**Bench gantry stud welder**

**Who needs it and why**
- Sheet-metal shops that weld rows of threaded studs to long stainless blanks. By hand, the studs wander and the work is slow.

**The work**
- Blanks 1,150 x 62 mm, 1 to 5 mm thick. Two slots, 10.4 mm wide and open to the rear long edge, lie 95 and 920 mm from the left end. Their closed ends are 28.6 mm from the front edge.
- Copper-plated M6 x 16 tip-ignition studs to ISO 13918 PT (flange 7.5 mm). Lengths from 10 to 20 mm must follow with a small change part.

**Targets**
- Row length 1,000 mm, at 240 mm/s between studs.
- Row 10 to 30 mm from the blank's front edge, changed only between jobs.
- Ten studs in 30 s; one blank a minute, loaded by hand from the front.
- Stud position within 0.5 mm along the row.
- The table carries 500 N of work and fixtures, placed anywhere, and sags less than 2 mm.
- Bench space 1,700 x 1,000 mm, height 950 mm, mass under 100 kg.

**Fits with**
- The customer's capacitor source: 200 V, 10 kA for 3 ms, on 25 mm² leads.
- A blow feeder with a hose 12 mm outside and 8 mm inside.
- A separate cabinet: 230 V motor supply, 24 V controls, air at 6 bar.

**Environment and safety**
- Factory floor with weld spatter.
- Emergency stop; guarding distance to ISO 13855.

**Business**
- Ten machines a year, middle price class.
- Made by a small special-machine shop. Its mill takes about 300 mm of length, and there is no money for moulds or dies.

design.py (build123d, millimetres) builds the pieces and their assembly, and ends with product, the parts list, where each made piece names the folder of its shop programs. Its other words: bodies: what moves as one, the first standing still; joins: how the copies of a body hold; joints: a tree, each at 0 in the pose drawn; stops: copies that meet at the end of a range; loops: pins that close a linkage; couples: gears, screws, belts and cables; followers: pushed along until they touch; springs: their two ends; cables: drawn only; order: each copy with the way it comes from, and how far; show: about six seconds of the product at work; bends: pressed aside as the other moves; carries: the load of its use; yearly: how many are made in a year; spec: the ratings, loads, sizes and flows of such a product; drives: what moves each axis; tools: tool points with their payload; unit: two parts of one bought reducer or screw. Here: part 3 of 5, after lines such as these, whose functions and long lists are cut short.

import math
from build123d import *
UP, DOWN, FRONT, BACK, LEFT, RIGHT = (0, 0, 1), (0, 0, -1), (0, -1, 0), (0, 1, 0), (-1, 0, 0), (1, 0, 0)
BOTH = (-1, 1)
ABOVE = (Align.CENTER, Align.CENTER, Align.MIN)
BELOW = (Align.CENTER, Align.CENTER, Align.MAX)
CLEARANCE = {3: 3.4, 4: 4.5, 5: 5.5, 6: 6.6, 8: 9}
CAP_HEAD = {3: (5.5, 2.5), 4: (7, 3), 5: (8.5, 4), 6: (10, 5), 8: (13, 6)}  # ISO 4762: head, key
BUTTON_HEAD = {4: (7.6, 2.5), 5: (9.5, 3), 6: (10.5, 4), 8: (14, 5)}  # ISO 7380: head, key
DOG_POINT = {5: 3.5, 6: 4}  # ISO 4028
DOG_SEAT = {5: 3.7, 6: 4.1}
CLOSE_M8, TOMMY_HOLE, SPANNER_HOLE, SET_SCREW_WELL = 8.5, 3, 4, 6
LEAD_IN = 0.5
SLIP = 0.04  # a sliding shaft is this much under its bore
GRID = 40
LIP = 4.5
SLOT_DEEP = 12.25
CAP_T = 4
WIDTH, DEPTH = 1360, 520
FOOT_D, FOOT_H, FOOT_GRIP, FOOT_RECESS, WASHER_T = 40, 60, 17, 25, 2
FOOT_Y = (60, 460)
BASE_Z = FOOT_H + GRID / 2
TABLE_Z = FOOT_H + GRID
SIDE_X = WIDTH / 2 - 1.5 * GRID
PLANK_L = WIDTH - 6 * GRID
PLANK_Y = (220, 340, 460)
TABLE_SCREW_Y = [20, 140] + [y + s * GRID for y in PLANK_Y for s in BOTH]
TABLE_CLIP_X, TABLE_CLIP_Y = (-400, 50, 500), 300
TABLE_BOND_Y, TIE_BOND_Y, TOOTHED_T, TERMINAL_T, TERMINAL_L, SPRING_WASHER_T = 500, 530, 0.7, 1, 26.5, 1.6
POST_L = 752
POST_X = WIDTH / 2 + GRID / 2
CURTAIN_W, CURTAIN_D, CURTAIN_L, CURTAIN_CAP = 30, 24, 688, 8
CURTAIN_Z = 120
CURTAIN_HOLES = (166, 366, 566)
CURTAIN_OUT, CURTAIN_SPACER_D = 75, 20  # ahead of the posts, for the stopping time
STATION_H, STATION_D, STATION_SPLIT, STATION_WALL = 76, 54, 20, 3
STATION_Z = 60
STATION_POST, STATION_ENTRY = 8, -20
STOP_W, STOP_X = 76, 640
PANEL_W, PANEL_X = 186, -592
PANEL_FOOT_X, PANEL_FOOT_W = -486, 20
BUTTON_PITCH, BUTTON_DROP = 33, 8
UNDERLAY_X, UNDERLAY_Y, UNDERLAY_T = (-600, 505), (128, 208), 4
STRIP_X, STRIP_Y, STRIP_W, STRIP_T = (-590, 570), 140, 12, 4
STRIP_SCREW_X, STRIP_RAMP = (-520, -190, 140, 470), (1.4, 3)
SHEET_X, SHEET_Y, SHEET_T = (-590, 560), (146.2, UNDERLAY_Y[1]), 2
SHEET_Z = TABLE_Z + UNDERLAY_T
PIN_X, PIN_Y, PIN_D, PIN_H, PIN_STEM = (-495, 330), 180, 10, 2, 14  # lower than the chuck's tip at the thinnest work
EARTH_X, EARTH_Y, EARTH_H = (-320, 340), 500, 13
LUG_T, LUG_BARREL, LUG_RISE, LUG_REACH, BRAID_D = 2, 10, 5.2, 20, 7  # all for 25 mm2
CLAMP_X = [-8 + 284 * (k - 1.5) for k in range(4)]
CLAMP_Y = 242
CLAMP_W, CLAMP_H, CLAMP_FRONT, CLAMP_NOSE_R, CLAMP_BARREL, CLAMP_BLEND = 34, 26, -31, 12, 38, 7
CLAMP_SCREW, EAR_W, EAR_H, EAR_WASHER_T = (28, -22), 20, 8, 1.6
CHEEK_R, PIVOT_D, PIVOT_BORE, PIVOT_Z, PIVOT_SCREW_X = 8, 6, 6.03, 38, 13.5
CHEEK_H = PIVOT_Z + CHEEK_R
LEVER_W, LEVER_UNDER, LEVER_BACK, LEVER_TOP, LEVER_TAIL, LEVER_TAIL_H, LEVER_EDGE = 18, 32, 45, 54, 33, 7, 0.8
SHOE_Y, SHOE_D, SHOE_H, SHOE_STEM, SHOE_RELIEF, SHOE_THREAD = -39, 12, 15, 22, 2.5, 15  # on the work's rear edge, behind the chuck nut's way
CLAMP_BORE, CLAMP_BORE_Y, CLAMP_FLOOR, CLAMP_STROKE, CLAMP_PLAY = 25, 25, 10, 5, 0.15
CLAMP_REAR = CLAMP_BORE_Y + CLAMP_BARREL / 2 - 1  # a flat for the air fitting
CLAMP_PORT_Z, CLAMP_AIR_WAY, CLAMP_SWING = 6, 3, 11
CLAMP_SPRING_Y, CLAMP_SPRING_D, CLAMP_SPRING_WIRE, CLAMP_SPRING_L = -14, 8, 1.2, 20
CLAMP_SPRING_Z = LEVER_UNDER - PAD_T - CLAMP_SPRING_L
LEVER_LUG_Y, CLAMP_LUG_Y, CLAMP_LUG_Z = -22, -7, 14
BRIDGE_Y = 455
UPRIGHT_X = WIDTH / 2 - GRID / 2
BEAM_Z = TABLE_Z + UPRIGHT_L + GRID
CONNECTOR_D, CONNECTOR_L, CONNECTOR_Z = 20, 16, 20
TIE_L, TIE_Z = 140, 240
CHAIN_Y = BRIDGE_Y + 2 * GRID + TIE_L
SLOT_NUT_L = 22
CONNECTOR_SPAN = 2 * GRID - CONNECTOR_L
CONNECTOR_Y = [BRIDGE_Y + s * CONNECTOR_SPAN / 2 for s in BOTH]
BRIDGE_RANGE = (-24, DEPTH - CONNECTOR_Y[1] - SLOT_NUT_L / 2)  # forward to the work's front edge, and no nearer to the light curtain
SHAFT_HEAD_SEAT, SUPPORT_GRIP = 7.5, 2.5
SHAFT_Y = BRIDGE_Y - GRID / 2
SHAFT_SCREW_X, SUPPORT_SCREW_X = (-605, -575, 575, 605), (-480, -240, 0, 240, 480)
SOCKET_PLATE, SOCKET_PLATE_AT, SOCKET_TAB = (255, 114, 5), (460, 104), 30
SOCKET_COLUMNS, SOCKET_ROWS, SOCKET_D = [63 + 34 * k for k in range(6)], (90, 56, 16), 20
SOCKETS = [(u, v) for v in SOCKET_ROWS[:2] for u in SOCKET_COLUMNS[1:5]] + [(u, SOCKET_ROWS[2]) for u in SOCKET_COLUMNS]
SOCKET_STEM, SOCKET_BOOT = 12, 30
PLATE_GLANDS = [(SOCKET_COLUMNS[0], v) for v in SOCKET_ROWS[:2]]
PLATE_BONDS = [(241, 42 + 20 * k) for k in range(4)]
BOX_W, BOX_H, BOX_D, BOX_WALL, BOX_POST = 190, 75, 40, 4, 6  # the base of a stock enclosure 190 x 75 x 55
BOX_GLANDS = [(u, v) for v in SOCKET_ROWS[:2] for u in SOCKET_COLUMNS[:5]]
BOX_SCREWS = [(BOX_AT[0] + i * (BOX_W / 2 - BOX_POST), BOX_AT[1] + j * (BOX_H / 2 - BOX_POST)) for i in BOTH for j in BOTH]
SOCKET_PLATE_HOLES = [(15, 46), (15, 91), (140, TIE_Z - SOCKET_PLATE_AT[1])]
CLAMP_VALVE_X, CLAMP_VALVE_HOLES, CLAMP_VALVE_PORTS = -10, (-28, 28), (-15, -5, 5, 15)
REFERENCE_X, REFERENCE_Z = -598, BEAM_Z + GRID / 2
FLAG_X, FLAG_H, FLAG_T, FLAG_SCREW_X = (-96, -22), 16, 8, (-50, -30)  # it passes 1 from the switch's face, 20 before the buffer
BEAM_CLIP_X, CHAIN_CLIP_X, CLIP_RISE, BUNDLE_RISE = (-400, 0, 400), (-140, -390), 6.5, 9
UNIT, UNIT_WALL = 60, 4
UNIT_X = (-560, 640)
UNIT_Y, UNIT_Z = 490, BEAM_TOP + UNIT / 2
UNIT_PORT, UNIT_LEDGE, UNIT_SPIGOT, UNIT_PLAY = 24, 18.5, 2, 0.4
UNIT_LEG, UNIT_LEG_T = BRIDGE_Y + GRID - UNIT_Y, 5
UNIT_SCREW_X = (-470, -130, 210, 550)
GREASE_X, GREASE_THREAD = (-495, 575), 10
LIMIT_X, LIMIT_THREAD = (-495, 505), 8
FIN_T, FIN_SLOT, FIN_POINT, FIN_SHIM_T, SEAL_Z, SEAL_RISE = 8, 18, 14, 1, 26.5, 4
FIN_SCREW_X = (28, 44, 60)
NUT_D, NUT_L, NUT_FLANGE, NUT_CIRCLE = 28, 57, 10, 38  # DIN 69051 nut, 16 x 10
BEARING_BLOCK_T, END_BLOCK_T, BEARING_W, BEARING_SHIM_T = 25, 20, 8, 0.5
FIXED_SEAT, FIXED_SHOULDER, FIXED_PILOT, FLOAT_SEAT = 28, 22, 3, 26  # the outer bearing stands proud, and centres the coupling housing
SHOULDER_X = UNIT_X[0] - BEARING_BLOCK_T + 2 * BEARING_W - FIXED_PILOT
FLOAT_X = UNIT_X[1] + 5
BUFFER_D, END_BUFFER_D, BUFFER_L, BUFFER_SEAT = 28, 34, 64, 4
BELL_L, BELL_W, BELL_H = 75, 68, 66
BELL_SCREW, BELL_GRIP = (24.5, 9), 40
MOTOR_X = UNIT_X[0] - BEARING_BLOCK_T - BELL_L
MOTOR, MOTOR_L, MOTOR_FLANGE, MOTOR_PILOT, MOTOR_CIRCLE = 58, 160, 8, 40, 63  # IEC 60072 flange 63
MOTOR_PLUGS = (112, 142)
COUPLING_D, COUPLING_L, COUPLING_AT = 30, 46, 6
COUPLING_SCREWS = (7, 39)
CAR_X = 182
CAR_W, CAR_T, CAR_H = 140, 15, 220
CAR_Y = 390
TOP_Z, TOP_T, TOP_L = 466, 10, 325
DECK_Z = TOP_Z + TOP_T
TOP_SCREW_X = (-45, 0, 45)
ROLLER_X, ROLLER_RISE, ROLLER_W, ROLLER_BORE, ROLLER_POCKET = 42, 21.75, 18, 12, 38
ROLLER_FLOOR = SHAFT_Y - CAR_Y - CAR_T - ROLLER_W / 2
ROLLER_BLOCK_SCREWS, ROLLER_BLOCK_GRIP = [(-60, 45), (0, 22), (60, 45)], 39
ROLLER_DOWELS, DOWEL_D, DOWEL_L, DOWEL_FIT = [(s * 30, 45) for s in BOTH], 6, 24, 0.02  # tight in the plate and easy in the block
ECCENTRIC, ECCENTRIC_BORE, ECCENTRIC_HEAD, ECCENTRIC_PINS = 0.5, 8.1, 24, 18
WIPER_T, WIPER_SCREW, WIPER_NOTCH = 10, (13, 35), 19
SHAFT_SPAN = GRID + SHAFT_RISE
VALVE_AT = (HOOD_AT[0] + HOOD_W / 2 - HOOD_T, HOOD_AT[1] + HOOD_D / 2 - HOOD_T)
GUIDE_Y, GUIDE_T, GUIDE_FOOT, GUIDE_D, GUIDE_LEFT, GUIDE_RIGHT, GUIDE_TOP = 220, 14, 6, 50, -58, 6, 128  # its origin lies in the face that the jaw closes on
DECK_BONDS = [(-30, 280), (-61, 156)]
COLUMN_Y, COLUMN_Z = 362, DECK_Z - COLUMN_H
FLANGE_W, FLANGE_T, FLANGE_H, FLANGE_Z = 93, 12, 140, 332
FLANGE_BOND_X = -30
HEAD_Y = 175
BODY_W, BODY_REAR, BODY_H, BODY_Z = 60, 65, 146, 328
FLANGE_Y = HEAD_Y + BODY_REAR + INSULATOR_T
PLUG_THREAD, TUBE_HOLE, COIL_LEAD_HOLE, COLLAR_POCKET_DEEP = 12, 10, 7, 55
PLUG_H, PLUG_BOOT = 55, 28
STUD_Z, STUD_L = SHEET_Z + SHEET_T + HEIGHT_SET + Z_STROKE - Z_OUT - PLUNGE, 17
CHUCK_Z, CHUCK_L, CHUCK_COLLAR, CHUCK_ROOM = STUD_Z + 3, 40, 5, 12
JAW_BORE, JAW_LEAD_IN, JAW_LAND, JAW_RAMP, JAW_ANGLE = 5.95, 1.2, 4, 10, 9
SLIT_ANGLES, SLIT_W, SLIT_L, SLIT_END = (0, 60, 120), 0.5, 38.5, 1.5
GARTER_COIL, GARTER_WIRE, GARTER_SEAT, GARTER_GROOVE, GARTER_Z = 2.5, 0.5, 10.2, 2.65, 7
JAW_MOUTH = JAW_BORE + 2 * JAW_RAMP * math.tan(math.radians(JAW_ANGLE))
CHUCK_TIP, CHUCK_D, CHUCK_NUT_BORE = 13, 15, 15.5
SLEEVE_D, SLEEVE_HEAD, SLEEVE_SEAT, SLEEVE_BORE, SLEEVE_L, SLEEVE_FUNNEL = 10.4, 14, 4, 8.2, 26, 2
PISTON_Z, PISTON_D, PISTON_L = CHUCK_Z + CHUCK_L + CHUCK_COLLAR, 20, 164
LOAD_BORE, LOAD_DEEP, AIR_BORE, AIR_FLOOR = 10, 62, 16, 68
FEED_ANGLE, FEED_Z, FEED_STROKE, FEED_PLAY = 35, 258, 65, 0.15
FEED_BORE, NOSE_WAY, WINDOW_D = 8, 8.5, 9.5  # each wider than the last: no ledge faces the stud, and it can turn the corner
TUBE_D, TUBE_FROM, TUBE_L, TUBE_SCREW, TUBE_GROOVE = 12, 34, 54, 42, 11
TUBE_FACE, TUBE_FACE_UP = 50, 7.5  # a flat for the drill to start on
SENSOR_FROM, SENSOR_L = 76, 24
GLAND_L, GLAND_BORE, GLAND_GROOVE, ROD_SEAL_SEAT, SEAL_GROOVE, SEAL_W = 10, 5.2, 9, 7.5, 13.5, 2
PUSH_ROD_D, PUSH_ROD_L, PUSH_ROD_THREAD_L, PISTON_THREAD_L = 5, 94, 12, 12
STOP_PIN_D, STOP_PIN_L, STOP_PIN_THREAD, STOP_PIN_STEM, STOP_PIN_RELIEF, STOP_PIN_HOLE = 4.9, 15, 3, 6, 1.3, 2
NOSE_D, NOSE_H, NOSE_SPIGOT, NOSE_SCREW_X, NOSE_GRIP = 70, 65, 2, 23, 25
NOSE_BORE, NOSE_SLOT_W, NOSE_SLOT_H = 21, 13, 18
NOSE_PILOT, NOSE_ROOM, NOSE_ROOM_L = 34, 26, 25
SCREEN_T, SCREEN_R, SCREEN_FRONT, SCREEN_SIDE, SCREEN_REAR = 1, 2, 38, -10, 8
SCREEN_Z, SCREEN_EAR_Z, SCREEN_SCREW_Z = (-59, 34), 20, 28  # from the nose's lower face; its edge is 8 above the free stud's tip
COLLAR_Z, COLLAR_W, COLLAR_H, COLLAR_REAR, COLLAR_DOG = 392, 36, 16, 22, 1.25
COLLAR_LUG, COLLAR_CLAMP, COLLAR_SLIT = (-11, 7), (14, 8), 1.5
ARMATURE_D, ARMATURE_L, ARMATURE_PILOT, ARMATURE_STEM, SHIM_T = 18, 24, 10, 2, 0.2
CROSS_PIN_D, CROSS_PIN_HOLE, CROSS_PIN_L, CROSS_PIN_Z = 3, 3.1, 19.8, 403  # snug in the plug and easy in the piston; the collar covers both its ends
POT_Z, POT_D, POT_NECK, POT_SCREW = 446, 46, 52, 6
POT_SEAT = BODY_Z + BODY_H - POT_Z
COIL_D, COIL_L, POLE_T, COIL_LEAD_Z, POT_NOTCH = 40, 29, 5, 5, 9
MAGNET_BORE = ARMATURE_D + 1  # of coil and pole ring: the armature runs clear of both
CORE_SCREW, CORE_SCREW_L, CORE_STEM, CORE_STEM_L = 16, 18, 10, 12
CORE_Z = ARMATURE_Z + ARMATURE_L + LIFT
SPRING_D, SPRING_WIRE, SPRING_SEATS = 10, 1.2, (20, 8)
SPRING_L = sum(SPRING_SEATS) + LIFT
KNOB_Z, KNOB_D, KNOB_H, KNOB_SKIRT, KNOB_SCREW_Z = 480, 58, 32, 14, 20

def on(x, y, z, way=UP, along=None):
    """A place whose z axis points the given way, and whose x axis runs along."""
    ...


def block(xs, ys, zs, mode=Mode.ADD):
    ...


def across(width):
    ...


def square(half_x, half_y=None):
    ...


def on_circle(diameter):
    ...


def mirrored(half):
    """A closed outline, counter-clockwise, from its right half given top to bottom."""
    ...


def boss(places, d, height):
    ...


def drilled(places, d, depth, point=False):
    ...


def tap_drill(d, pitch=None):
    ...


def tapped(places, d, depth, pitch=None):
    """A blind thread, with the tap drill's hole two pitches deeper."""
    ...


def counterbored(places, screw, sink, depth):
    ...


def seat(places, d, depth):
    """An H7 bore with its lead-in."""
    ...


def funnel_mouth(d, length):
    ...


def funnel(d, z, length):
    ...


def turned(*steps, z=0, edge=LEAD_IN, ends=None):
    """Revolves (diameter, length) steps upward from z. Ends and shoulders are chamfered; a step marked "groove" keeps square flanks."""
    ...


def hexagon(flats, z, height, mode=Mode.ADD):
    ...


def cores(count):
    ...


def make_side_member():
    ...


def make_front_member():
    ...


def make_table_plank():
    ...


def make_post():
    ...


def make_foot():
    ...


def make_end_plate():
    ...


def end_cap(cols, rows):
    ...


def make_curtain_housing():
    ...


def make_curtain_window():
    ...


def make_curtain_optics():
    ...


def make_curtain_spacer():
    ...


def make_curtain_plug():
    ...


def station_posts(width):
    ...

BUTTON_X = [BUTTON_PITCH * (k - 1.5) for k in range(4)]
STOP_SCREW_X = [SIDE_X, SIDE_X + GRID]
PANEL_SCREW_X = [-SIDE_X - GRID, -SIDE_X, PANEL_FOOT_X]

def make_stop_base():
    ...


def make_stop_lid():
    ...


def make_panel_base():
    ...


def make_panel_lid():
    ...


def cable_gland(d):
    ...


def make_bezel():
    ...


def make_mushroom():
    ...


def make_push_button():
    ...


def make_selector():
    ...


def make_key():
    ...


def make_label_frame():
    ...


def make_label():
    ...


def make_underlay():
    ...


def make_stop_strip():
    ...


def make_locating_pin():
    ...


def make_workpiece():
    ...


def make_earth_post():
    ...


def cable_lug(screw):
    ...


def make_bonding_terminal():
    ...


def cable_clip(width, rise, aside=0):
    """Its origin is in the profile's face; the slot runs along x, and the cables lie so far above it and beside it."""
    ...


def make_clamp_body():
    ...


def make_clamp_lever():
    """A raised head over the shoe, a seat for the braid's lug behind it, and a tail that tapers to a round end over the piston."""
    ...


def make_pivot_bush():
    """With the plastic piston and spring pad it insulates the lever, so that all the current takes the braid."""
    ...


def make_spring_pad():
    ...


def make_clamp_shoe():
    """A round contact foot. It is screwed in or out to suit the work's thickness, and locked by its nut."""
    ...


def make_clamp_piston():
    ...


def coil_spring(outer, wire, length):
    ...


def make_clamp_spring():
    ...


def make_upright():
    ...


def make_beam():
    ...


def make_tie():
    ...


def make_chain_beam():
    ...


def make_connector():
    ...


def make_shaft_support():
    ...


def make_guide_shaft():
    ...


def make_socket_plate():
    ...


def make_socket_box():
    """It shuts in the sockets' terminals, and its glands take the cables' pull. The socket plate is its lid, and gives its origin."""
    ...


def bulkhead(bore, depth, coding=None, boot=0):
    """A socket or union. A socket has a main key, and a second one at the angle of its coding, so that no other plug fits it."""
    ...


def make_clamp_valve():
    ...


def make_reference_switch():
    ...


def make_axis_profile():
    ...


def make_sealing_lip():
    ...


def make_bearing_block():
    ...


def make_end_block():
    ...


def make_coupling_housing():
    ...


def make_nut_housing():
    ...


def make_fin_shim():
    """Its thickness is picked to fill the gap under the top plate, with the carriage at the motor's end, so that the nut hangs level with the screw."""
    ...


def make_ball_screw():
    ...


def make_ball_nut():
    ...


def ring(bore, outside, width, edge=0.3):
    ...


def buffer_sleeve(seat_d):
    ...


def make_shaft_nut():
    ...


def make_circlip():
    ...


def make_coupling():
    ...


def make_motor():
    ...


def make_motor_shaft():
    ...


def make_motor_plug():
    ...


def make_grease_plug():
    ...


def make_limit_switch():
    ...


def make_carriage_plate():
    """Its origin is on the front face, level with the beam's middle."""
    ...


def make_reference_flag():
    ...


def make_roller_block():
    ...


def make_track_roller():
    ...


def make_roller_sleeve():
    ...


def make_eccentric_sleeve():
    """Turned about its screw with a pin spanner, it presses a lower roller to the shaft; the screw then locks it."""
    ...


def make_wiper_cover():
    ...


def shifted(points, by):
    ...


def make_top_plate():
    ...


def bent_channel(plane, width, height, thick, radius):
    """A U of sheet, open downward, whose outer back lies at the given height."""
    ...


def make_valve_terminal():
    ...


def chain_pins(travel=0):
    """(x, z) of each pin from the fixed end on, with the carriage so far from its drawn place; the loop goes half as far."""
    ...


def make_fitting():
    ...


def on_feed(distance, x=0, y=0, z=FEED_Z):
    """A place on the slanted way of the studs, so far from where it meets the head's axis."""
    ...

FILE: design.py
def make_push_rod():
    with BuildPart() as rod:
        turned((PUSH_ROD_D, PUSH_ROD_L), ends=(0.3, LEAD_IN))
        tapped([on(0, 0, 0, DOWN)], STOP_PIN_THREAD, STOP_PIN_STEM + 1)
        drilled([on(PUSH_ROD_D / 2, 0, 11, RIGHT)], STOP_PIN_HOLE, PUSH_ROD_D)  # a tommy bar holds it while the stop pin is changed
    return rod.part


def make_stop_pin():
    """It backs the stud and sets how far that stands out: one for each length of stud, changed with the chuck off."""
    with BuildPart() as pin:
        turned((STOP_PIN_D, STOP_PIN_L), (2.2, STOP_PIN_RELIEF, "groove"), (STOP_PIN_THREAD, STOP_PIN_STEM - STOP_PIN_RELIEF), edge=0.3)
        drilled([on(PUSH_ROD_D / 2, 0, STOP_PIN_L - 5, RIGHT)], STOP_PIN_HOLE, PUSH_ROD_D)
    return pin.part


def make_guide_sleeve():
    """It keeps the stud upright down to the jaws, and centres the chuck on the piston."""
    head = SLEEVE_SEAT - 0.2
    with BuildPart() as sleeve:
        turned((SLEEVE_D, SLEEVE_L), (CHUCK_ROOM - SLIP, SLEEVE_SEAT), (SLEEVE_HEAD - SLIP, head), z=-SLEEVE_L - SLEEVE_SEAT, edge=0.3)
        Hole(SLEEVE_BORE / 2)
        funnel(SLEEVE_BORE, head - SLEEVE_FUNNEL, SLEEVE_FUNNEL)
    return sleeve.part


def slit_ways():
    return [(math.cos(math.radians(a)), math.sin(math.radians(a)), 0) for a in SLIT_ANGLES]


def make_chuck():
    """Six slim tapered jaws of 9 N/mm, ground to the stud's shank; the garter spring presses each onto it with 8 N, and shuts the slits when the chuck is empty.
    A passing flange spreads them by 0.8, at 160 MPa (255 in the slits' ends), and takes 45 N of the plunger's 121. The mouth leads in the first stud, which is set by hand."""
    with BuildPart() as chuck:
        Cone(CHUCK_TIP / 2, CHUCK_D / 2, CHUCK_L, align=ABOVE)
        chamfer(chuck.edges().sort_by(Axis.Z)[0], 1)
        turned((18, CHUCK_COLLAR), z=CHUCK_L, edge=0.3)
        with BuildSketch(Plane.XZ):
            with Locations((GARTER_SEAT / 2, GARTER_Z)):
                Rectangle(GARTER_COIL, GARTER_GROOVE, align=(Align.MIN, Align.CENTER))
        revolve(axis=Axis.Z, mode=Mode.SUBTRACT)
        Hole(JAW_BORE / 2)
        drilled([on(0, 0, CHUCK_L + CHUCK_COLLAR)], CHUCK_ROOM, CHUCK_L + CHUCK_COLLAR - JAW_LAND - JAW_RAMP)
        Cone(funnel_mouth(JAW_BORE, JAW_LEAD_IN) / 2, JAW_BORE / 2, JAW_LEAD_IN, align=ABOVE, mode=Mode.SUBTRACT)
        with Locations((0, 0, JAW_LAND)):
            Cone(JAW_BORE / 2, JAW_MOUTH / 2, JAW_RAMP, align=ABOVE, mode=Mode.SUBTRACT)
        with Locations(*[Rot(Z=angle) for angle in SLIT_ANGLES]):
            Box(CHUCK_D + 2, SLIT_W, SLIT_L, align=ABOVE, mode=Mode.SUBTRACT)
        with Locations(*[on(0, 0, SLIT_L, way, UP) for way in slit_ways()]):
            Cylinder(SLIT_END / 2, CHUCK_D + 2, mode=Mode.SUBTRACT)  # the slits end round
    return chuck.part


def make_garter_spring():
    with BuildPart() as spring:
        Torus((GARTER_SEAT + GARTER_COIL) / 2, GARTER_COIL / 2)
        Torus((GARTER_SEAT + GARTER_COIL) / 2, GARTER_COIL / 2 - GARTER_WIRE, mode=Mode.SUBTRACT)
    return spring.part


def make_chuck_nut():
    with BuildPart() as nut:
        turned((39, 8), (36, 2, "groove"), (39, 4), (36, 2, "groove"), (39, 6), z=-5, ends=(3, LEAD_IN))
        Hole(CHUCK_NUT_BORE / 2)
        drilled([on(0, 0, 17)], tap_drill(PISTON_D, 1.5), 17)
        drilled([on(0, 0, 17)], PISTON_D, 14.5)
        drilled([on(s * 19.5, 0, 13.8, (s, 0, 0)) for s in BOTH], SPANNER_HOLE, 4, point=True)  # for a pin spanner DIN 1810 B
    return nut.part


def make_stud():
    with BuildPart() as stud:
        turned((0.8, 1), (7.5, 1), (6, STUD_L - 2), edge=0, ends=(0, LEAD_IN))  # ISO 13918 PT
    return stud.part


def make_nose():
    feed_z = FEED_Z - BODY_Z + NOSE_H
    tube_screw = on_feed(TUBE_SCREW, z=feed_z).position
    with BuildPart() as nose:
        with BuildSketch(Plane.XZ):
            spigot = (NOSE_PILOT - 0.1) / 2
            Polygon((NOSE_BORE / 2, 0), (21, 0), (25, 10), (29, 10), (NOSE_D / 2, 24), (NOSE_D / 2, 44), (NOSE_D / 2 - 2, 46), (NOSE_D / 2 - 2, NOSE_H), (spigot, NOSE_H), (spigot, NOSE_H + NOSE_SPIGOT - LEAD_IN),
                    (spigot - LEAD_IN, NOSE_H + NOSE_SPIGOT), (NOSE_BORE / 2, NOSE_H + NOSE_SPIGOT), align=None)
        revolve(axis=Axis.Z)
        drilled([on(0, 0, NOSE_H + NOSE_SPIGOT)], NOSE_ROOM, NOSE_ROOM_L)  # for the piston's band
        counterbored([on(s * NOSE_SCREW_X, 0, 0, DOWN) for s in BOTH], 5, NOSE_H - NOSE_GRIP, NOSE_H)
        block(across(NOSE_SLOT_W), (0, NOSE_D), (NOSE_H - NOSE_SLOT_H, NOSE_H + NOSE_SPIGOT), Mode.SUBTRACT)  # for the lower air fitting
        with Locations(on_feed(TUBE_FACE, z=feed_z)):
            block(across(NOSE_D), (-20, TUBE_FACE_UP), (0, 40), Mode.SUBTRACT)
        drilled([on_feed(80, z=feed_z)], TUBE_D, 80 - TUBE_FROM)
        drilled([on_feed(80, z=feed_z)], NOSE_WAY, 70)
        drilled([on(-NOSE_D / 2, tube_screw.Y, tube_screw.Z, LEFT)], 4, NOSE_D / 2)
        drilled([on(-NOSE_D / 2, tube_screw.Y, tube_screw.Z, LEFT)], SET_SCREW_WELL, NOSE_D / 2 - 18, point=True)
        drilled([on(s * NOSE_D / 2, 0, SCREEN_SCREW_Z, (s, 0, 0)) for s in BOTH], 4, NOSE_D / 2 - NOSE_SCREW_X)  # for the spatter screen
    return nose.part


def make_spatter_screen():
    """It stands between chuck and operator. Below its two ears the sides end in front of the row, so that they clear the welded studs."""
    low, high = SCREEN_Z
    with BuildPart() as screen:
        extrude(bent_channel(Plane(on(0, SCREEN_REAR, low, UP, LEFT)), NOSE_D + 2 * SCREEN_T, SCREEN_FRONT + SCREEN_REAR, SCREEN_T, SCREEN_R), amount=high - low)
        block(across(2 * NOSE_D), (SCREEN_SIDE, SCREEN_REAR + 1), (low - 1, SCREEN_EAR_Z), Mode.SUBTRACT)
        drilled([on(NOSE_D / 2 + SCREEN_T, 0, SCREEN_SCREW_Z, RIGHT)], CLEARANCE[4], NOSE_D + 2 * SCREEN_T)
    return screen.part


def make_feed_tube():
    """Of plastic, so that the ring sensor round it sees the stud."""
    below = TUBE_SCREW - TUBE_FROM - 2
    with BuildPart() as tube:
        turned((TUBE_D - SLIP, below), (TUBE_GROOVE, 4, "groove"), (TUBE_D - SLIP, TUBE_L - below - 4))
        Hole(FEED_BORE / 2)
    return tube.part


def make_stud_sensor():
    with BuildPart() as sensor:
        turned((18, SENSOR_L), edge=1.5)
        turned((19, 5), z=SENSOR_L - 7, edge=0)  # the hose clip's band and screw
        boss([on(-6, 11, SENSOR_L - 4.5, RIGHT)], 6, 16)
        Hole((TUBE_D - SLIP) / 2 - 0.01)
    return sensor.part


def collar_outline():
    with BuildSketch() as outline:
        Circle(COLLAR_W / 2)
        Rectangle(COLLAR_W, COLLAR_REAR, align=(Align.CENTER, Align.MIN))
    return outline.sketch


def make_collar():
    """A slit clamp: its screw squeezes the whole bore onto the piston, and the weld current crosses there."""
    clamp_x, clamp_z = COLLAR_CLAMP
    with BuildPart() as collar:
        extrude(collar_outline(), COLLAR_H)
        seat([on(0, 0, 0, DOWN)], PISTON_D + 0.02, COLLAR_H)
        block((0, COLLAR_W), across(COLLAR_SLIT), (0, COLLAR_H), Mode.SUBTRACT)
        drilled([on(clamp_x, COLLAR_REAR, clamp_z, BACK)], CLEARANCE[4], COLLAR_REAR)
        drilled([on(clamp_x, 0, clamp_z, BACK)], 4, COLLAR_W)
        drilled([on(0, COLLAR_REAR, CROSS_PIN_Z - COLLAR_Z, BACK)], 5, COLLAR_REAR)
        tapped([on(COLLAR_LUG[0], COLLAR_REAR, COLLAR_LUG[1], BACK)], 6, 11.5)
    return collar.part


def make_armature():
    with BuildPart() as armature:
        turned((ARMATURE_PILOT - SLIP, ARMATURE_STEM), (ARMATURE_D, ARMATURE_L - SHIM_T), z=-ARMATURE_STEM)
        Hole(CLEARANCE[4] / 2)
        drilled([on(0, 0, ARMATURE_L)], SPRING_D + 1, SPRING_SEATS[0])
        drilled([on(ARMATURE_D / 2, 0, 10, RIGHT)], TOMMY_HOLE, ARMATURE_D)  # vent
    return armature.part


def make_magnet_pot():
    with BuildPart() as pot:
        turned((POT_D - SLIP, POT_SEAT + 0.2), (POT_NECK, 8.3), (48.8, 2.65, "groove"), (POT_NECK, 2.85))
        Hole(CORE_SCREW / 2)  # M16 x 1
        seat([on(0, 0, 0, DOWN)], COIL_D, COIL_L)
        block(across(COIL_LEAD_HOLE), (0, POT_D), (0, POT_NOTCH), Mode.SUBTRACT)  # open below: the pot goes down over the coil and its leads
        drilled([on(s * POT_D / 2, 0, POT_SEAT - POT_SCREW, (s, 0, 0)) for s in BOTH], DOG_SEAT[5], POT_D / 2)
    return pot.part


def make_pole_ring():
    return ring(MAGNET_BORE, POT_D - SLIP, POLE_T)


def make_counter_core():
    with BuildPart() as core:
        turned((ARMATURE_D, 11), (14.4, 2, "groove"), (CORE_SCREW, CORE_SCREW_L), (CORE_STEM - SLIP, CORE_STEM_L))
        drilled([on(0, 0, 0, DOWN)], SPRING_D + 1, SPRING_SEATS[1])
    return core.part


def make_plunge_spring():
    return coil_spring(SPRING_D, SPRING_WIRE, SPRING_L)


def make_lift_knob():
    with BuildPart() as knob:
        turned((KNOB_D, KNOB_H), ends=(LEAD_IN, 0))
        fillet(knob.edges().sort_by(Axis.Z)[-1], 6)
        seat([on(0, 0, 0, DOWN)], POT_NECK + 0.2, KNOB_SKIRT)
        drilled([on(0, 0, KNOB_SKIRT, DOWN)], CORE_STEM, CORE_STEM_L + 1)
        drilled([on(-KNOB_D / 2, 0, KNOB_SCREW_Z, LEFT)], 5, KNOB_D / 2)
        drilled([on(-KNOB_D / 2, 0, KNOB_SCREW_Z, LEFT)], SET_SCREW_WELL, KNOB_D / 2 - 17, point=True)
    return knob.part


def make_weld_plug():
    with BuildPart() as plug:
        turned((12, 16), (26, 20), z=-16, edge=0, ends=(LEAD_IN, 0))
        with Locations((0, 0, 20)):
            Cone(13, 11, 50, align=ABOVE)
    return plug.part


def make_control_plug():
    with BuildPart() as plug:
        turned((12, 12), (15, 26), (18, 8), (17, 3), (18, PLUG_H - 37), z=-12, edge=0, ends=(LEAD_IN, 2))
    return plug.part


def make_control_boot():
    with BuildPart() as boot:
        Cone(7, 4.5, PLUG_BOOT, align=ABOVE)
        Hole(2.5)
    return boot.part


# ---- Standard parts


def cap_screw(d, length):
    head, key = CAP_HEAD[d]
    with BuildPart() as screw:
        turned((d, length), (head, d), z=-length, edge=0, ends=(d / 10, d / 10))
        hexagon(key, d, -0.55 * d, Mode.SUBTRACT)
    return screw.part


def button_screw(d, length):
    head, key = BUTTON_HEAD[d]
    with BuildPart() as screw:
        with BuildSketch(Plane.XZ):
            with BuildLine():
                Polyline((0.65 * key, 0.55 * d), (0, 0.55 * d), (0, -length), (0.4 * d, -length), (d / 2, d / 10 - length), (d / 2, 0), (head / 2, 0), (head / 2, d / 12))
                RadiusArc((head / 2, d / 12), (0.65 * key, 0.55 * d), -0.6 * head)
            make_face()
        revolve(axis=Axis.Z)
        hexagon(key, 0.55 * d, -0.35 * d, Mode.SUBTRACT)
    return screw.part


def countersunk_screw(d, length):
    with BuildPart() as screw:
        turned((d, length), z=-length, ends=(d / 10, 0))
        Cone(d / 2, 1.12 * d, 0.62 * d, align=BELOW)
        hexagon(BUTTON_HEAD[d][1], 0, -0.45 * d, Mode.SUBTRACT)
    return screw.part


def set_screw(d, length):
    with BuildPart() as screw:
        turned((d, length), z=-length, ends=(d / 8, 0))
        hexagon(d / 2, 0, -0.4 * length, Mode.SUBTRACT)
    return screw.part


def dog_screw(d, length, point):
    """Its origin is its tip."""
    with BuildPart() as screw:
        turned((DOG_POINT[d], point), (d, length - point), edge=0.3, ends=(0.2, 0))
        hexagon(d / 2, length, -d / 2, Mode.SUBTRACT)
    return screw.part


def large_washer():
    return ring(8.4, 24, WASHER_T, 0)


def plain_rod(d, length, z=0):
    with BuildPart() as rod:
        turned((d, length), z=z, edge=0.6)
    return rod.part


def hex_nut(d, flats, height, insert=0):
    with BuildPart() as nut:
        hexagon(flats, 0, height)
        if insert:
            turned((flats - 0.8, insert), z=height, ends=(0, 0.9))
        Hole(d / 2)
    return nut.part


def slot_nut(d, span=0):
    """Its origin is in the profile's face; the slot runs along x."""
    with BuildPart() as nut:
        with BuildSketch(Plane.YZ):
            Polygon(*mirrored([(3.95, 1.2 - LIP), (3.95, -LIP), (6.75, -LIP), (6.75, -LIP - 4), (4.35, -LIP - 6.4)]), align=None)
        extrude(amount=(SLOT_NUT_L + span) / 2, both=True)
        drilled([on(x, 0, 0) for x in set(across(span))], d, SLOT_DEEP)
    return nut.part


def o_ring(bore, cord):
    with BuildPart() as seal:
        Torus((bore + cord) / 2, cord / 2)
    return seal.part


# ---- Places


def on_unit(x, y=0, z=0, way=RIGHT):
    return on(x, UNIT_Y + y, UNIT_Z + z, way)


def on_deck(x, y, z=0, way=UP, along=None):
    return on(CAR_X + x, CAR_Y + y, DECK_Z + z, way, along)


def on_column(x, y, z, way=UP, along=None):
    return on(CAR_X + x, COLUMN_Y + y, COLUMN_Z + z, way, along)


def on_head(x, y, z, way=UP, along=None):
    return on(CAR_X + x, HEAD_Y + y, z, way, along)


def on_station(x, y=0, z=0):
    return on(x, -CAP_T - z, STATION_Z + y, FRONT)


def on_clamps(x=0, y=0, z=0, way=UP, along=None):
    return [on(c + x, CLAMP_Y + y, TABLE_Z + z, way, along) for c in CLAMP_X]


def on_sockets(points, x=-SOCKET_PLATE[2], way=LEFT):
    """Places on the socket plate, so far to the right of its inner face."""
    return [on(x - WIDTH / 2, *point, way) for point in shifted(points, SOCKET_PLATE_AT)]


FEET = [(s * x, y) for s in (0, -1, 1) for x, y in zip((SIDE_X, SIDE_X - GRID), FOOT_Y)]
CURTAINS = [on(s * POST_X, -CURTAIN_OUT - CURTAIN_D / 2, CURTAIN_Z, UP, (-s, 0, 0)) for s in BOTH]
BUTTONS = [on_station(PANEL_X + x, -BUTTON_DROP, STATION_D) for x in BUTTON_X]
ROLLER_BLOCKS = [on(CAR_X, CAR_Y + CAR_T, BEAM_Z + s * SHAFT_SPAN, (0, 0, s), (s, 0, 0)) for s in (1, -1)]
AXLES = [place * on(s * ROLLER_X, ROLLER_FLOOR, ROLLER_RISE, BACK) for place in ROLLER_BLOCKS for s in BOTH]
ROLLERS = AXLES[:2] + [place * on(-ECCENTRIC, 0, 0) for place in AXLES[2:]]
SOCKET_PLACES = on_sockets(SOCKETS)
GLAND_PLACES = on_sockets(BOX_GLANDS, BOX_D, RIGHT)
CLAMP_VALVE = on(CLAMP_VALVE_X, CHAIN_Y - GRID / 2, TIE_Z - GRID / 2, DOWN)
GUIDE = on_deck(0, GUIDE_Y)
CHAIN_PINS = [(x, CHAIN_Y, z) for x, z in chain_pins()]
BRIDGE_STOP_Y = CONNECTOR_Y[0] + BRIDGE_RANGE[0] - SLOT_NUT_L
GLAND_Z = PISTON_Z + LOAD_DEEP - GLAND_L
CLAMP_EARS = [place for s in BOTH for place in on_clamps(s * CLAMP_SCREW[0], CLAMP_SCREW[1])]
LEVER_LUGS = on_clamps(0, LEVER_LUG_Y, LEVER_BACK, UP, BACK)
CLAMP_LUGS = [place for s in (1, -1) for place in on_clamps(s * CLAMP_W / 2, CLAMP_LUG_Y, CLAMP_LUG_Z, (s, 0, 0))]
COLLAR_LUG_AT = on_head(COLLAR_LUG[0], COLLAR_REAR, COLLAR_Z + COLLAR_LUG[1], BACK, DOWN)
SPRING_Z = CORE_Z + SPRING_SEATS[1] - SPRING_L
TUBE_SCREW_AT = on_feed(TUBE_SCREW).position
EARTH_LUG_WAYS = (BACK, LEFT, RIGHT)
END_SCREWS = [on(s * x, DEPTH + CAP_T, BASE_Z, BACK) for s in BOTH for x in STOP_SCREW_X]
# Protective earth: the table, the bridge, four screws on the socket plate, two on the carriage, and the head's slide
BONDS = [on(-SIDE_X, TABLE_BOND_Y, TABLE_Z), on(GRID / 2 - UPRIGHT_X, TIE_BOND_Y, TIE_Z, RIGHT), *on_sockets(PLATE_BONDS[:3], 0, RIGHT), *on_sockets(PLATE_BONDS[3:]),
         *[on_deck(x, y, along=way) for (x, y), way in zip(DECK_BONDS, (RIGHT, BACK))], on(CAR_X + FLANGE_BOND_X, FLANGE_Y + FLANGE_T / 2, FLANGE_Z + FLANGE_H)]
CABLE_CLIPS = ([on(x, TABLE_CLIP_Y, FOOT_H, DOWN) for x in TABLE_CLIP_X] + [on(x, BRIDGE_Y + GRID, BEAM_Z - GRID / 2, BACK) for x in BEAM_CLIP_X]
               + [on(x, CHAIN_Y - GRID / 2, TIE_Z - GRID / 2, DOWN) for x in CHAIN_CLIP_X])

if __name__ == "__main__":

    def copies(piece, places):
        return [place * piece for place in places]

    assembly = Compound(children=[
        on(-PLANK_L / 2, 2 * GRID, BASE_Z, RIGHT) * make_front_member(),  # Front member
        *copies(make_table_plank(), [on(-PLANK_L / 2, y, BASE_Z, RIGHT) for y in PLANK_Y]),  # Table plank
        *copies(make_side_member(), [on(s * SIDE_X, 0, BASE_Z, BACK, (s, 0, 0)) for s in BOTH]),  # Side member
        *copies(button_screw(8, 20), [on(s * (PLANK_L / 2 + LIP), y, BASE_Z, (s, 0, 0)) for s in BOTH for y in TABLE_SCREW_Y]),  # Table screw
        *copies(make_foot(), [on(x, y, 0) for x, y in FEET]),  # Foot
        *copies(large_washer(), [on(x, y, FOOT_H - FOOT_GRIP, DOWN) for x, y in FEET]),  # Foot washer
        *copies(cap_screw(8, 30), [on(x, y, FOOT_H - FOOT_GRIP - WASHER_T, DOWN) for x, y in FEET]),  # Foot screw
        *copies(slot_nut(8), [on(x, y, FOOT_H, DOWN, BACK if x else RIGHT) for x, y in FEET]),  # Foot nut
        *copies(make_end_plate(), [on(s * SIDE_X, y, BASE_Z, way, (s, 0, 0)) for y, way in ((0, FRONT), (DEPTH, BACK)) for s in BOTH]),  # End plate
        *copies(large_washer(), END_SCREWS),  # End washer
        *copies(button_screw(8, 18), [place * on(0, 0, WASHER_T) for place in END_SCREWS]),  # End screw
        *copies(make_post(), [on(s * POST_X, GRID, FOOT_H, UP, BACK) for s in BOTH]),  # Post
        *copies(button_screw(8, 16), [on(s * (WIDTH / 2 + LIP), GRID + y, BASE_Z, (s, 0, 0)) for s in BOTH for y in cores(2)]),  # Post screw
        *copies(slot_nut(8), [on(s * WIDTH / 2, GRID + y, BASE_Z, (s, 0, 0)) for s in BOTH for y in cores(2)]),  # Post nut
        *copies(end_cap(2, 1), [on(s * POST_X, GRID, FOOT_H + POST_L, UP, BACK) for s in BOTH]),  # Post cap

        *copies(make_curtain_housing(), CURTAINS),  # Curtain housing
        *copies(make_curtain_window(), CURTAINS),  # Curtain window
        *copies(make_curtain_optics(), CURTAINS),  # Curtain optics
        *copies(make_curtain_plug(), [place * on(0, 0, -CURTAIN_CAP - 10) for place in CURTAINS]),  # Curtain plug
        *copies(make_curtain_spacer(), [on(s * POST_X, 0, CURTAIN_Z + z, FRONT) for s in BOTH for z in CURTAIN_HOLES]),  # Curtain spacer
        *copies(cap_screw(6, 110), [on(s * POST_X, -CURTAIN_OUT - CURTAIN_D, CURTAIN_Z + z, FRONT) for s in BOTH for z in CURTAIN_HOLES]),  # Curtain screw

        *copies(slot_nut(6), [on(s * POST_X, 0, CURTAIN_Z + z, FRONT, UP) for s in BOTH for z in CURTAIN_HOLES]),  # Curtain nut
        on_station(STOP_X) * make_stop_base(),  # Stop base
        on_station(STOP_X) * make_stop_lid(),  # Stop lid
        on_station(STOP_X, -BUTTON_DROP, STATION_D) * make_bezel(),  # Stop switch
        on_station(STOP_X, -BUTTON_DROP, STATION_D) * make_mushroom(),  # Mushroom
        on_station(PANEL_X) * make_panel_base(),  # Panel base
        on_station(PANEL_X) * make_panel_lid(),  # Panel lid
        *copies(make_bezel(), BUTTONS),  # Bezel
        *copies(make_push_button(), BUTTONS[:2]),  # Push button
        BUTTONS[2] * make_key(),  # Key
        BUTTONS[3] * make_selector(),  # Selector
        *copies(make_label_frame(), BUTTONS),  # Label frame
        *copies(make_label(), BUTTONS),  # Label
        *copies(button_screw(8, 20), [on_station(x, BASE_Z - STATION_Z, STATION_WALL) for x in STOP_SCREW_X + PANEL_SCREW_X[:2]]),  # Station screw
        on_station(PANEL_FOOT_X, BASE_Z - STATION_Z, STATION_WALL) * button_screw(8, 18),  # Panel screw
        on(PANEL_FOOT_X, 0, BASE_Z, FRONT) * slot_nut(8),  # Panel nut
        *copies(cap_screw(4, 40), [on_station(c + x, y, STATION_D - 4) for c, w in ((STOP_X, STOP_W), (PANEL_X, PANEL_W)) for x, y in station_posts(w)]),  # Lid screw
        *copies(cable_gland(12), [on(x, -CAP_T, STATION_Z + STATION_ENTRY, BACK) for x in (STOP_X, PANEL_X)]),  # Cable gland

        on(0, STRIP_Y, TABLE_Z) * make_underlay(),  # Underlay
        on(0, STRIP_Y, SHEET_Z) * make_stop_strip(),  # Stop strip
        *copies(countersunk_screw(4, 16), [on(x, STRIP_Y, SHEET_Z + STRIP_T) for x in STRIP_SCREW_X]),  # Strip screw
        *copies(slot_nut(4), [on(x, STRIP_Y, TABLE_Z) for x in STRIP_SCREW_X]),  # Strip nut
        *copies(make_locating_pin(), [on(x, PIN_Y, SHEET_Z) for x in PIN_X]),  # Locating pin
        *copies(slot_nut(6), [on(x, PIN_Y, TABLE_Z) for x in PIN_X]),  # Pin nut
        on(0, PIN_Y, SHEET_Z) * make_workpiece(),  # Workpiece
        *copies(make_earth_post(), [on(x, EARTH_Y, TABLE_Z) for x in EARTH_X]),  # Earth post
        *copies(cable_lug(8), [on(x, EARTH_Y, TABLE_Z + EARTH_H + k * LUG_T, UP, way) for k, way in enumerate(EARTH_LUG_WAYS) for x in EARTH_X]),  # Earth lug
        *copies(cap_screw(8, 30), [on(x, EARTH_Y, TABLE_Z + EARTH_H + 3 * LUG_T) for x in EARTH_X]),  # Earth screw
        *copies(slot_nut(8), [on(x, EARTH_Y, TABLE_Z) for x in EARTH_X]),  # Earth nut
        *copies(make_clamp_body(), on_clamps()),  # Clamp body
        *copies(ring(6.4, 12, EAR_WASHER_T, 0), [place * on(0, 0, EAR_H) for place in CLAMP_EARS]),  # Clamp washer
        *copies(cap_screw(6, 20), [place * on(0, 0, EAR_H + EAR_WASHER_T) for place in CLAMP_EARS]),  # Clamp screw
        *copies(slot_nut(6), CLAMP_EARS),  # Clamp nut
        *copies(make_clamp_piston(), on_clamps(0, CLAMP_BORE_Y, CLAMP_FLOOR + CLAMP_STROKE)),  # Clamp piston
        *copies(o_ring(21.3, 2), on_clamps(0, CLAMP_BORE_Y, CLAMP_FLOOR + CLAMP_STROKE + 4.3)),  # Clamp seal
        *copies(make_clamp_spring(), on_clamps(0, CLAMP_SPRING_Y, CLAMP_SPRING_Z)),  # Clamp spring
        *copies(make_clamp_lever(), on_clamps()),  # Clamp lever
        *copies(make_pivot_bush(), [place for s in BOTH for place in on_clamps(s * LEVER_W / 2, 0, PIVOT_Z, (s, 0, 0))]),  # Pivot bush
        *copies(make_spring_pad(), on_clamps(0, CLAMP_SPRING_Y, LEVER_UNDER)),  # Spring pad
        *copies(plain_rod(PIVOT_D, CLAMP_W), on_clamps(-CLAMP_W / 2, 0, PIVOT_Z, RIGHT)),  # Clamp pivot
        *copies(set_screw(4, 5), on_clamps(PIVOT_SCREW_X, 0, CHEEK_H)),  # Pivot screw
        *copies(make_clamp_shoe(), on_clamps(0, SHOE_Y, UNDERLAY_T + SHEET_T)),  # Clamp shoe
        *copies(hex_nut(6, 10, 5.2), on_clamps(0, SHOE_Y, LEVER_UNDER, DOWN)),  # Shoe nut
        *copies(cable_lug(6), LEVER_LUGS),  # Lever lug
        *copies(button_screw(6, 12), [place * on(0, 0, LUG_T) for place in LEVER_LUGS]),  # Lever lug screw
        *copies(cable_lug(6), CLAMP_LUGS),  # Clamp lug
        *copies(button_screw(6, 12), [place * on(0, 0, LUG_T) for place in CLAMP_LUGS]),  # Clamp lug screw
        *copies(make_fitting(), on_clamps(0, CLAMP_REAR, CLAMP_PORT_Z, BACK)),  # Clamp fitting

        *copies(slot_nut(6), [on(s * UPRIGHT_X, BRIDGE_STOP_Y, TABLE_Z, UP, BACK) for s in BOTH]),  # Bridge stop
        *copies(set_screw(6, 10), [on(s * UPRIGHT_X, BRIDGE_STOP_Y, TABLE_Z - SLOT_DEEP + 10) for s in BOTH]),  # Bridge stop screw
        *copies(make_upright(), [on(s * UPRIGHT_X, BRIDGE_Y, TABLE_Z, UP, BACK) for s in BOTH]),  # Upright
        *copies(make_connector(), [on(s * UPRIGHT_X, y, TABLE_Z + CONNECTOR_Z, FRONT, UP) for s in BOTH for y in CONNECTOR_Y]),  # Connector
        *copies(cap_screw(6, 30), [on(s * UPRIGHT_X, y, TABLE_Z + CONNECTOR_Z) for s in BOTH for y in CONNECTOR_Y]),  # Connector screw
        *copies(slot_nut(6, CONNECTOR_SPAN), [on(s * UPRIGHT_X, BRIDGE_Y, TABLE_Z, UP, BACK) for s in BOTH]),  # Connector bar
        on(-WIDTH / 2, BRIDGE_Y, BEAM_Z, RIGHT) * make_beam(),  # Beam
        *copies(button_screw(8, 20), [on(s * UPRIGHT_X, BRIDGE_Y + y, BEAM_Z - GRID + LIP) for s in BOTH for y in cores(2)]),  # Beam screw
        *copies(end_cap(2, 2), [on(s * WIDTH / 2, BRIDGE_Y, BEAM_Z, (s, 0, 0)) for s in BOTH]),  # Beam cap
        *copies(make_tie(), [on(s * UPRIGHT_X, BRIDGE_Y + GRID, TIE_Z, BACK) for s in BOTH]),  # Tie
        *copies(button_screw(8, 20), [on(s * UPRIGHT_X, y, TIE_Z, way) for s in BOTH for y, way in ((BRIDGE_Y + GRID - LIP, FRONT), (CHAIN_Y - GRID + LIP, BACK))]),  # Tie screw
        on(-WIDTH / 2, CHAIN_Y, TIE_Z, RIGHT) * make_chain_beam(),  # Chain beam
        *copies(end_cap(2, 1), [on(s * WIDTH / 2, CHAIN_Y, TIE_Z, (s, 0, 0)) for s in BOTH]),  # Chain beam cap
        *copies(make_shaft_support(), [on(0, SHAFT_Y, BEAM_Z + s * GRID, RIGHT, (0, s, 0)) for s in (1, -1)]),  # Shaft support
        *copies(make_guide_shaft(), [on(0, SHAFT_Y, BEAM_Z + s * SHAFT_SPAN, RIGHT, (0, s, 0)) for s in (1, -1)]),  # Guide shaft
        *copies(cap_screw(4, 20), [on(x, SHAFT_Y, BEAM_Z + s * SHAFT_SPAN, (0, 0, s)) for s in (1, -1) for x in SHAFT_SCREW_X]),  # Shaft screw
        *copies(button_screw(4, 12), [on(x, SHAFT_Y, BEAM_Z + s * (GRID + SUPPORT_GRIP), (0, 0, s)) for s in (1, -1) for x in SUPPORT_SCREW_X]),  # Support screw
        *copies(slot_nut(4), [on(x, SHAFT_Y, BEAM_Z + s * GRID, (0, 0, s)) for s in (1, -1) for x in SHAFT_SCREW_X + SUPPORT_SCREW_X]),  # Support nut
        on(-WIDTH / 2 - SOCKET_PLATE[2], *SOCKET_PLATE_AT, RIGHT) * make_socket_plate(),  # Socket plate
        *copies(cap_screw(6, 16), on_sockets(SOCKET_PLATE_HOLES)),  # Socket plate screw
        *copies(slot_nut(6), [on(*place.position, LEFT, way) for place, way in zip(on_sockets(SOCKET_PLATE_HOLES, 0), (UP, UP, BACK))]),  # Socket plate nut
        SOCKET_PLACES[0] * bulkhead(18, 15, 45),  # Motor socket
        SOCKET_PLACES[1] * bulkhead(16, 15, 90),  # Encoder socket
        SOCKET_PLACES[2] * bulkhead(16, 15, 135),  # Sensor socket
        SOCKET_PLACES[3] * bulkhead(16, 15, 180),  # Control socket
        *copies(bulkhead(16, 15, 225), SOCKET_PLACES[4:6]),  # Curtain socket
        SOCKET_PLACES[6] * bulkhead(16, 15, 270),  # Stop socket
        SOCKET_PLACES[7] * bulkhead(16, 15, 315),  # Valve socket
        *copies(bulkhead(9, 15, 0, SOCKET_BOOT), [SOCKET_PLACES[k] for k in (8, 9, 11)]),  # Weld socket
        SOCKET_PLACES[10] * bulkhead(TUBE_D, 40),  # Stud union
        *copies(bulkhead(6, 40), SOCKET_PLACES[12:]),  # Hose union
        *copies(hex_nut(SOCKET_D, 24, 4), on_sockets(SOCKETS, 0, RIGHT)),  # Socket nut
        *copies(cable_gland(16), on_sockets(PLATE_GLANDS)),  # Motor gland
        on(-WIDTH / 2, *SOCKET_PLATE_AT, RIGHT) * make_socket_box(),  # Socket box
        *copies(cable_gland(12), GLAND_PLACES),  # Box gland
        *copies(cap_screw(4, 12), on_sockets(BOX_SCREWS)),  # Box screw
        *copies(slot_nut(6), [BONDS[0] * on(0, 0, 0, UP, BACK), BONDS[1]]),  # Bonding nut
        *copies(ring(6.4, 11, TOOTHED_T, 0), BONDS),  # Toothed washer
        *copies(make_bonding_terminal(), [place * on(0, 0, TOOTHED_T) for place in BONDS]),  # Bonding terminal
        *copies(ring(6.1, 11.8, SPRING_WASHER_T, 0), [place * on(0, 0, TOOTHED_T + TERMINAL_T) for place in BONDS]),  # Spring washer
        *copies(button_screw(6, 14), [place * on(0, 0, TOOTHED_T + TERMINAL_T + SPRING_WASHER_T) for place in BONDS]),  # Bonding screw
        *copies(cable_clip(22, CLIP_RISE), CABLE_CLIPS),  # Cable clip
        *copies(cable_clip(58, BUNDLE_RISE, GRID / 2), [on(x, CHAIN_Y - GRID / 2, TIE_Z + GRID / 2) for x in CHAIN_CLIP_X]),  # Bundle clip
        CLAMP_VALVE * make_clamp_valve(),  # Clamp valve
        *copies(cap_screw(4, 30), [CLAMP_VALVE * on(x, 0, 19) for x in CLAMP_VALVE_HOLES]),  # Clamp valve screw
        *copies(slot_nut(4), [CLAMP_VALVE * on(x, 0, 0) for x in CLAMP_VALVE_HOLES]),  # Clamp valve nut
        on(REFERENCE_X, BRIDGE_Y - GRID, REFERENCE_Z, FRONT) * make_reference_switch(),  # Reference switch
        on(REFERENCE_X, BRIDGE_Y - GRID + SLOT_DEEP - 12, REFERENCE_Z, FRONT) * set_screw(4, 12),  # Reference screw

        on_unit(UNIT_X[0]) * make_axis_profile(),  # Axis profile
        *copies(cap_screw(6, 16), [on(x, BRIDGE_Y + GRID + UNIT_LEG_T, BEAM_Z + GRID / 2, BACK) for x in UNIT_SCREW_X]),  # Axis screw
        *copies(slot_nut(6), [on(x, BRIDGE_Y + GRID, BEAM_Z + GRID / 2, BACK) for x in UNIT_SCREW_X]),  # Axis nut
        *copies(make_sealing_lip(), [on(x, UNIT_Y + s * FIN_SLOT / 2, UNIT_Z + SEAL_Z, (s, 0, 0), (0, s, 0)) for s, x in zip(BOTH, UNIT_X[::-1])]),  # Sealing lip
        on_unit(UNIT_X[0] - BEARING_BLOCK_T) * make_bearing_block(),  # Bearing block
        *copies(cap_screw(5, 30), [on_unit(UNIT_X[0] - BEARING_BLOCK_T + 6, y, z, LEFT) for y, z in square(UNIT_PORT)]),  # Bearing block screw
        on_unit(UNIT_X[1]) * make_end_block(),  # End block
        *copies(cap_screw(5, 25), [on_unit(UNIT_X[1] + END_BLOCK_T - 6, y, z) for y, z in square(UNIT_PORT)]),  # End block screw
        on_unit(UNIT_X[0] - BUFFER_SEAT) * buffer_sleeve(BUFFER_D),  # Buffer
        on_unit(UNIT_X[1] + BUFFER_SEAT, way=LEFT) * buffer_sleeve(END_BUFFER_D),  # End buffer
        on_unit(SHOULDER_X) * make_ball_screw(),  # Ball screw
        on_unit(CAR_X) * make_ball_nut(),  # Ball nut
        on_unit(CAR_X) * make_nut_housing(),  # Nut housing
        on(CAR_X, UNIT_Y, TOP_Z - FIN_SHIM_T) * make_fin_shim(),  # Fin shim
        *copies(cap_screw(5, 20), [on_unit(CAR_X, y, z, LEFT) for y, z in on_circle(NUT_CIRCLE)]),  # Flange screw
        on_unit(SHOULDER_X) * ring(20, FIXED_SEAT - 0.1, BEARING_SHIM_T, 0),  # Bearing shim
        *copies(ring(12, 17.1, BEARING_W, 0), [on_unit(SHOULDER_X - k * BEARING_W) for k in (1, 2)]),  # Fixed inner ring
        *copies(ring(17.2, FIXED_SEAT, BEARING_W), [on_unit(SHOULDER_X - k * BEARING_W) for k in (1, 2)]),  # Fixed outer ring
        on_unit(SHOULDER_X - 2 * BEARING_W, way=LEFT) * make_shaft_nut(),  # Shaft nut
        on_unit(FLOAT_X) * ring(10, 15.1, BEARING_W, 0),  # Floating inner ring
        on_unit(FLOAT_X) * ring(15.2, FLOAT_SEAT, BEARING_W),  # Floating outer ring
        on_unit(FLOAT_X + BEARING_W) * make_circlip(),  # Circlip
        on_unit(MOTOR_X) * make_coupling_housing(),  # Coupling housing
        *copies(cap_screw(5, 50), [on_unit(MOTOR_X + BELL_L - BELL_GRIP, y, z, LEFT) for y, z in square(*BELL_SCREW)]),  # Housing screw
        on_unit(MOTOR_X + COUPLING_AT) * make_coupling(),  # Coupling
        *copies(set_screw(5, 10), [on_unit(MOTOR_X + COUPLING_AT + x, 0, flat + 10, UP) for x, flat in zip(COUPLING_SCREWS, (4, 4.5))]),  # Coupling screw
        on_unit(MOTOR_X) * make_motor(),  # Motor
        on_unit(MOTOR_X) * make_motor_shaft(),  # Motor shaft
        *copies(cap_screw(5, 20), [on_unit(MOTOR_X - MOTOR_FLANGE, y, z, LEFT) for y, z in on_circle(MOTOR_CIRCLE)]),  # Motor screw
        *copies(make_motor_plug(), [on_unit(MOTOR_X - x, 0, -MOTOR / 2 - 16, DOWN) for x in MOTOR_PLUGS]),  # Motor plug
        *copies(make_grease_plug(), [on_unit(x, -UNIT / 2, 0, FRONT) for x in GREASE_X]),  # Grease plug
        *copies(make_limit_switch(), [on_unit(x, UNIT / 2, 0, BACK) for x in LIMIT_X]),  # Limit switch

        on(CAR_X, CAR_Y, BEAM_Z) * make_carriage_plate(),  # Carriage plate
        on(CAR_X, CAR_Y + CAR_T, REFERENCE_Z, BACK) * make_reference_flag(),  # Reference flag
        *copies(countersunk_screw(4, 16), [on(CAR_X + x, CAR_Y + CAR_T + FLAG_T, REFERENCE_Z, BACK) for x in FLAG_SCREW_X]),  # Flag screw
        *copies(make_roller_block(), ROLLER_BLOCKS),  # Roller block
        *copies(plain_rod(DOWEL_D, DOWEL_L), [place * on(x, -CAR_T, z, BACK) for place in ROLLER_BLOCKS for x, z in ROLLER_DOWELS]),  # Roller block dowel
        *copies(cap_screw(6, 50), [place * on(x, ROLLER_BLOCK_GRIP, z, BACK) for place in ROLLER_BLOCKS for x, z in ROLLER_BLOCK_SCREWS]),  # Roller block screw
        *copies(make_track_roller(), ROLLERS),  # Track roller
        *copies(make_roller_sleeve(), ROLLERS[:2]),  # Roller sleeve
        *copies(make_eccentric_sleeve(), ROLLERS[2:]),  # Eccentric sleeve
        *copies(cap_screw(8, 40), [place * on(0, 0, ROLLER_W + 3) for place in AXLES]),  # Roller screw
        *copies(make_wiper_cover(), [place * on(s * (CAR_W + WIPER_T) / 2, 0, 0) for place in ROLLER_BLOCKS for s in BOTH]),  # Wiper cover
        *copies(button_screw(5, 20), [place * on(s * (CAR_W / 2 + WIPER_T), *WIPER_SCREW, (s, 0, 0)) for place in ROLLER_BLOCKS for s in BOTH]),  # Wiper screw
        on_deck(0, 0, -TOP_T) * make_top_plate(),  # Top plate
        *copies(cap_screw(5, 16), [on_deck(x, CAR_T / 2, -6) for x in TOP_SCREW_X]),  # Top screw
        *copies(cap_screw(4, 16), [on_deck(x, UNIT_Y - CAR_Y, -5) for x in FIN_SCREW_X]),  # Fin screw
        on_deck(*VALVE_AT) * make_valve_terminal(),  # Valve terminal
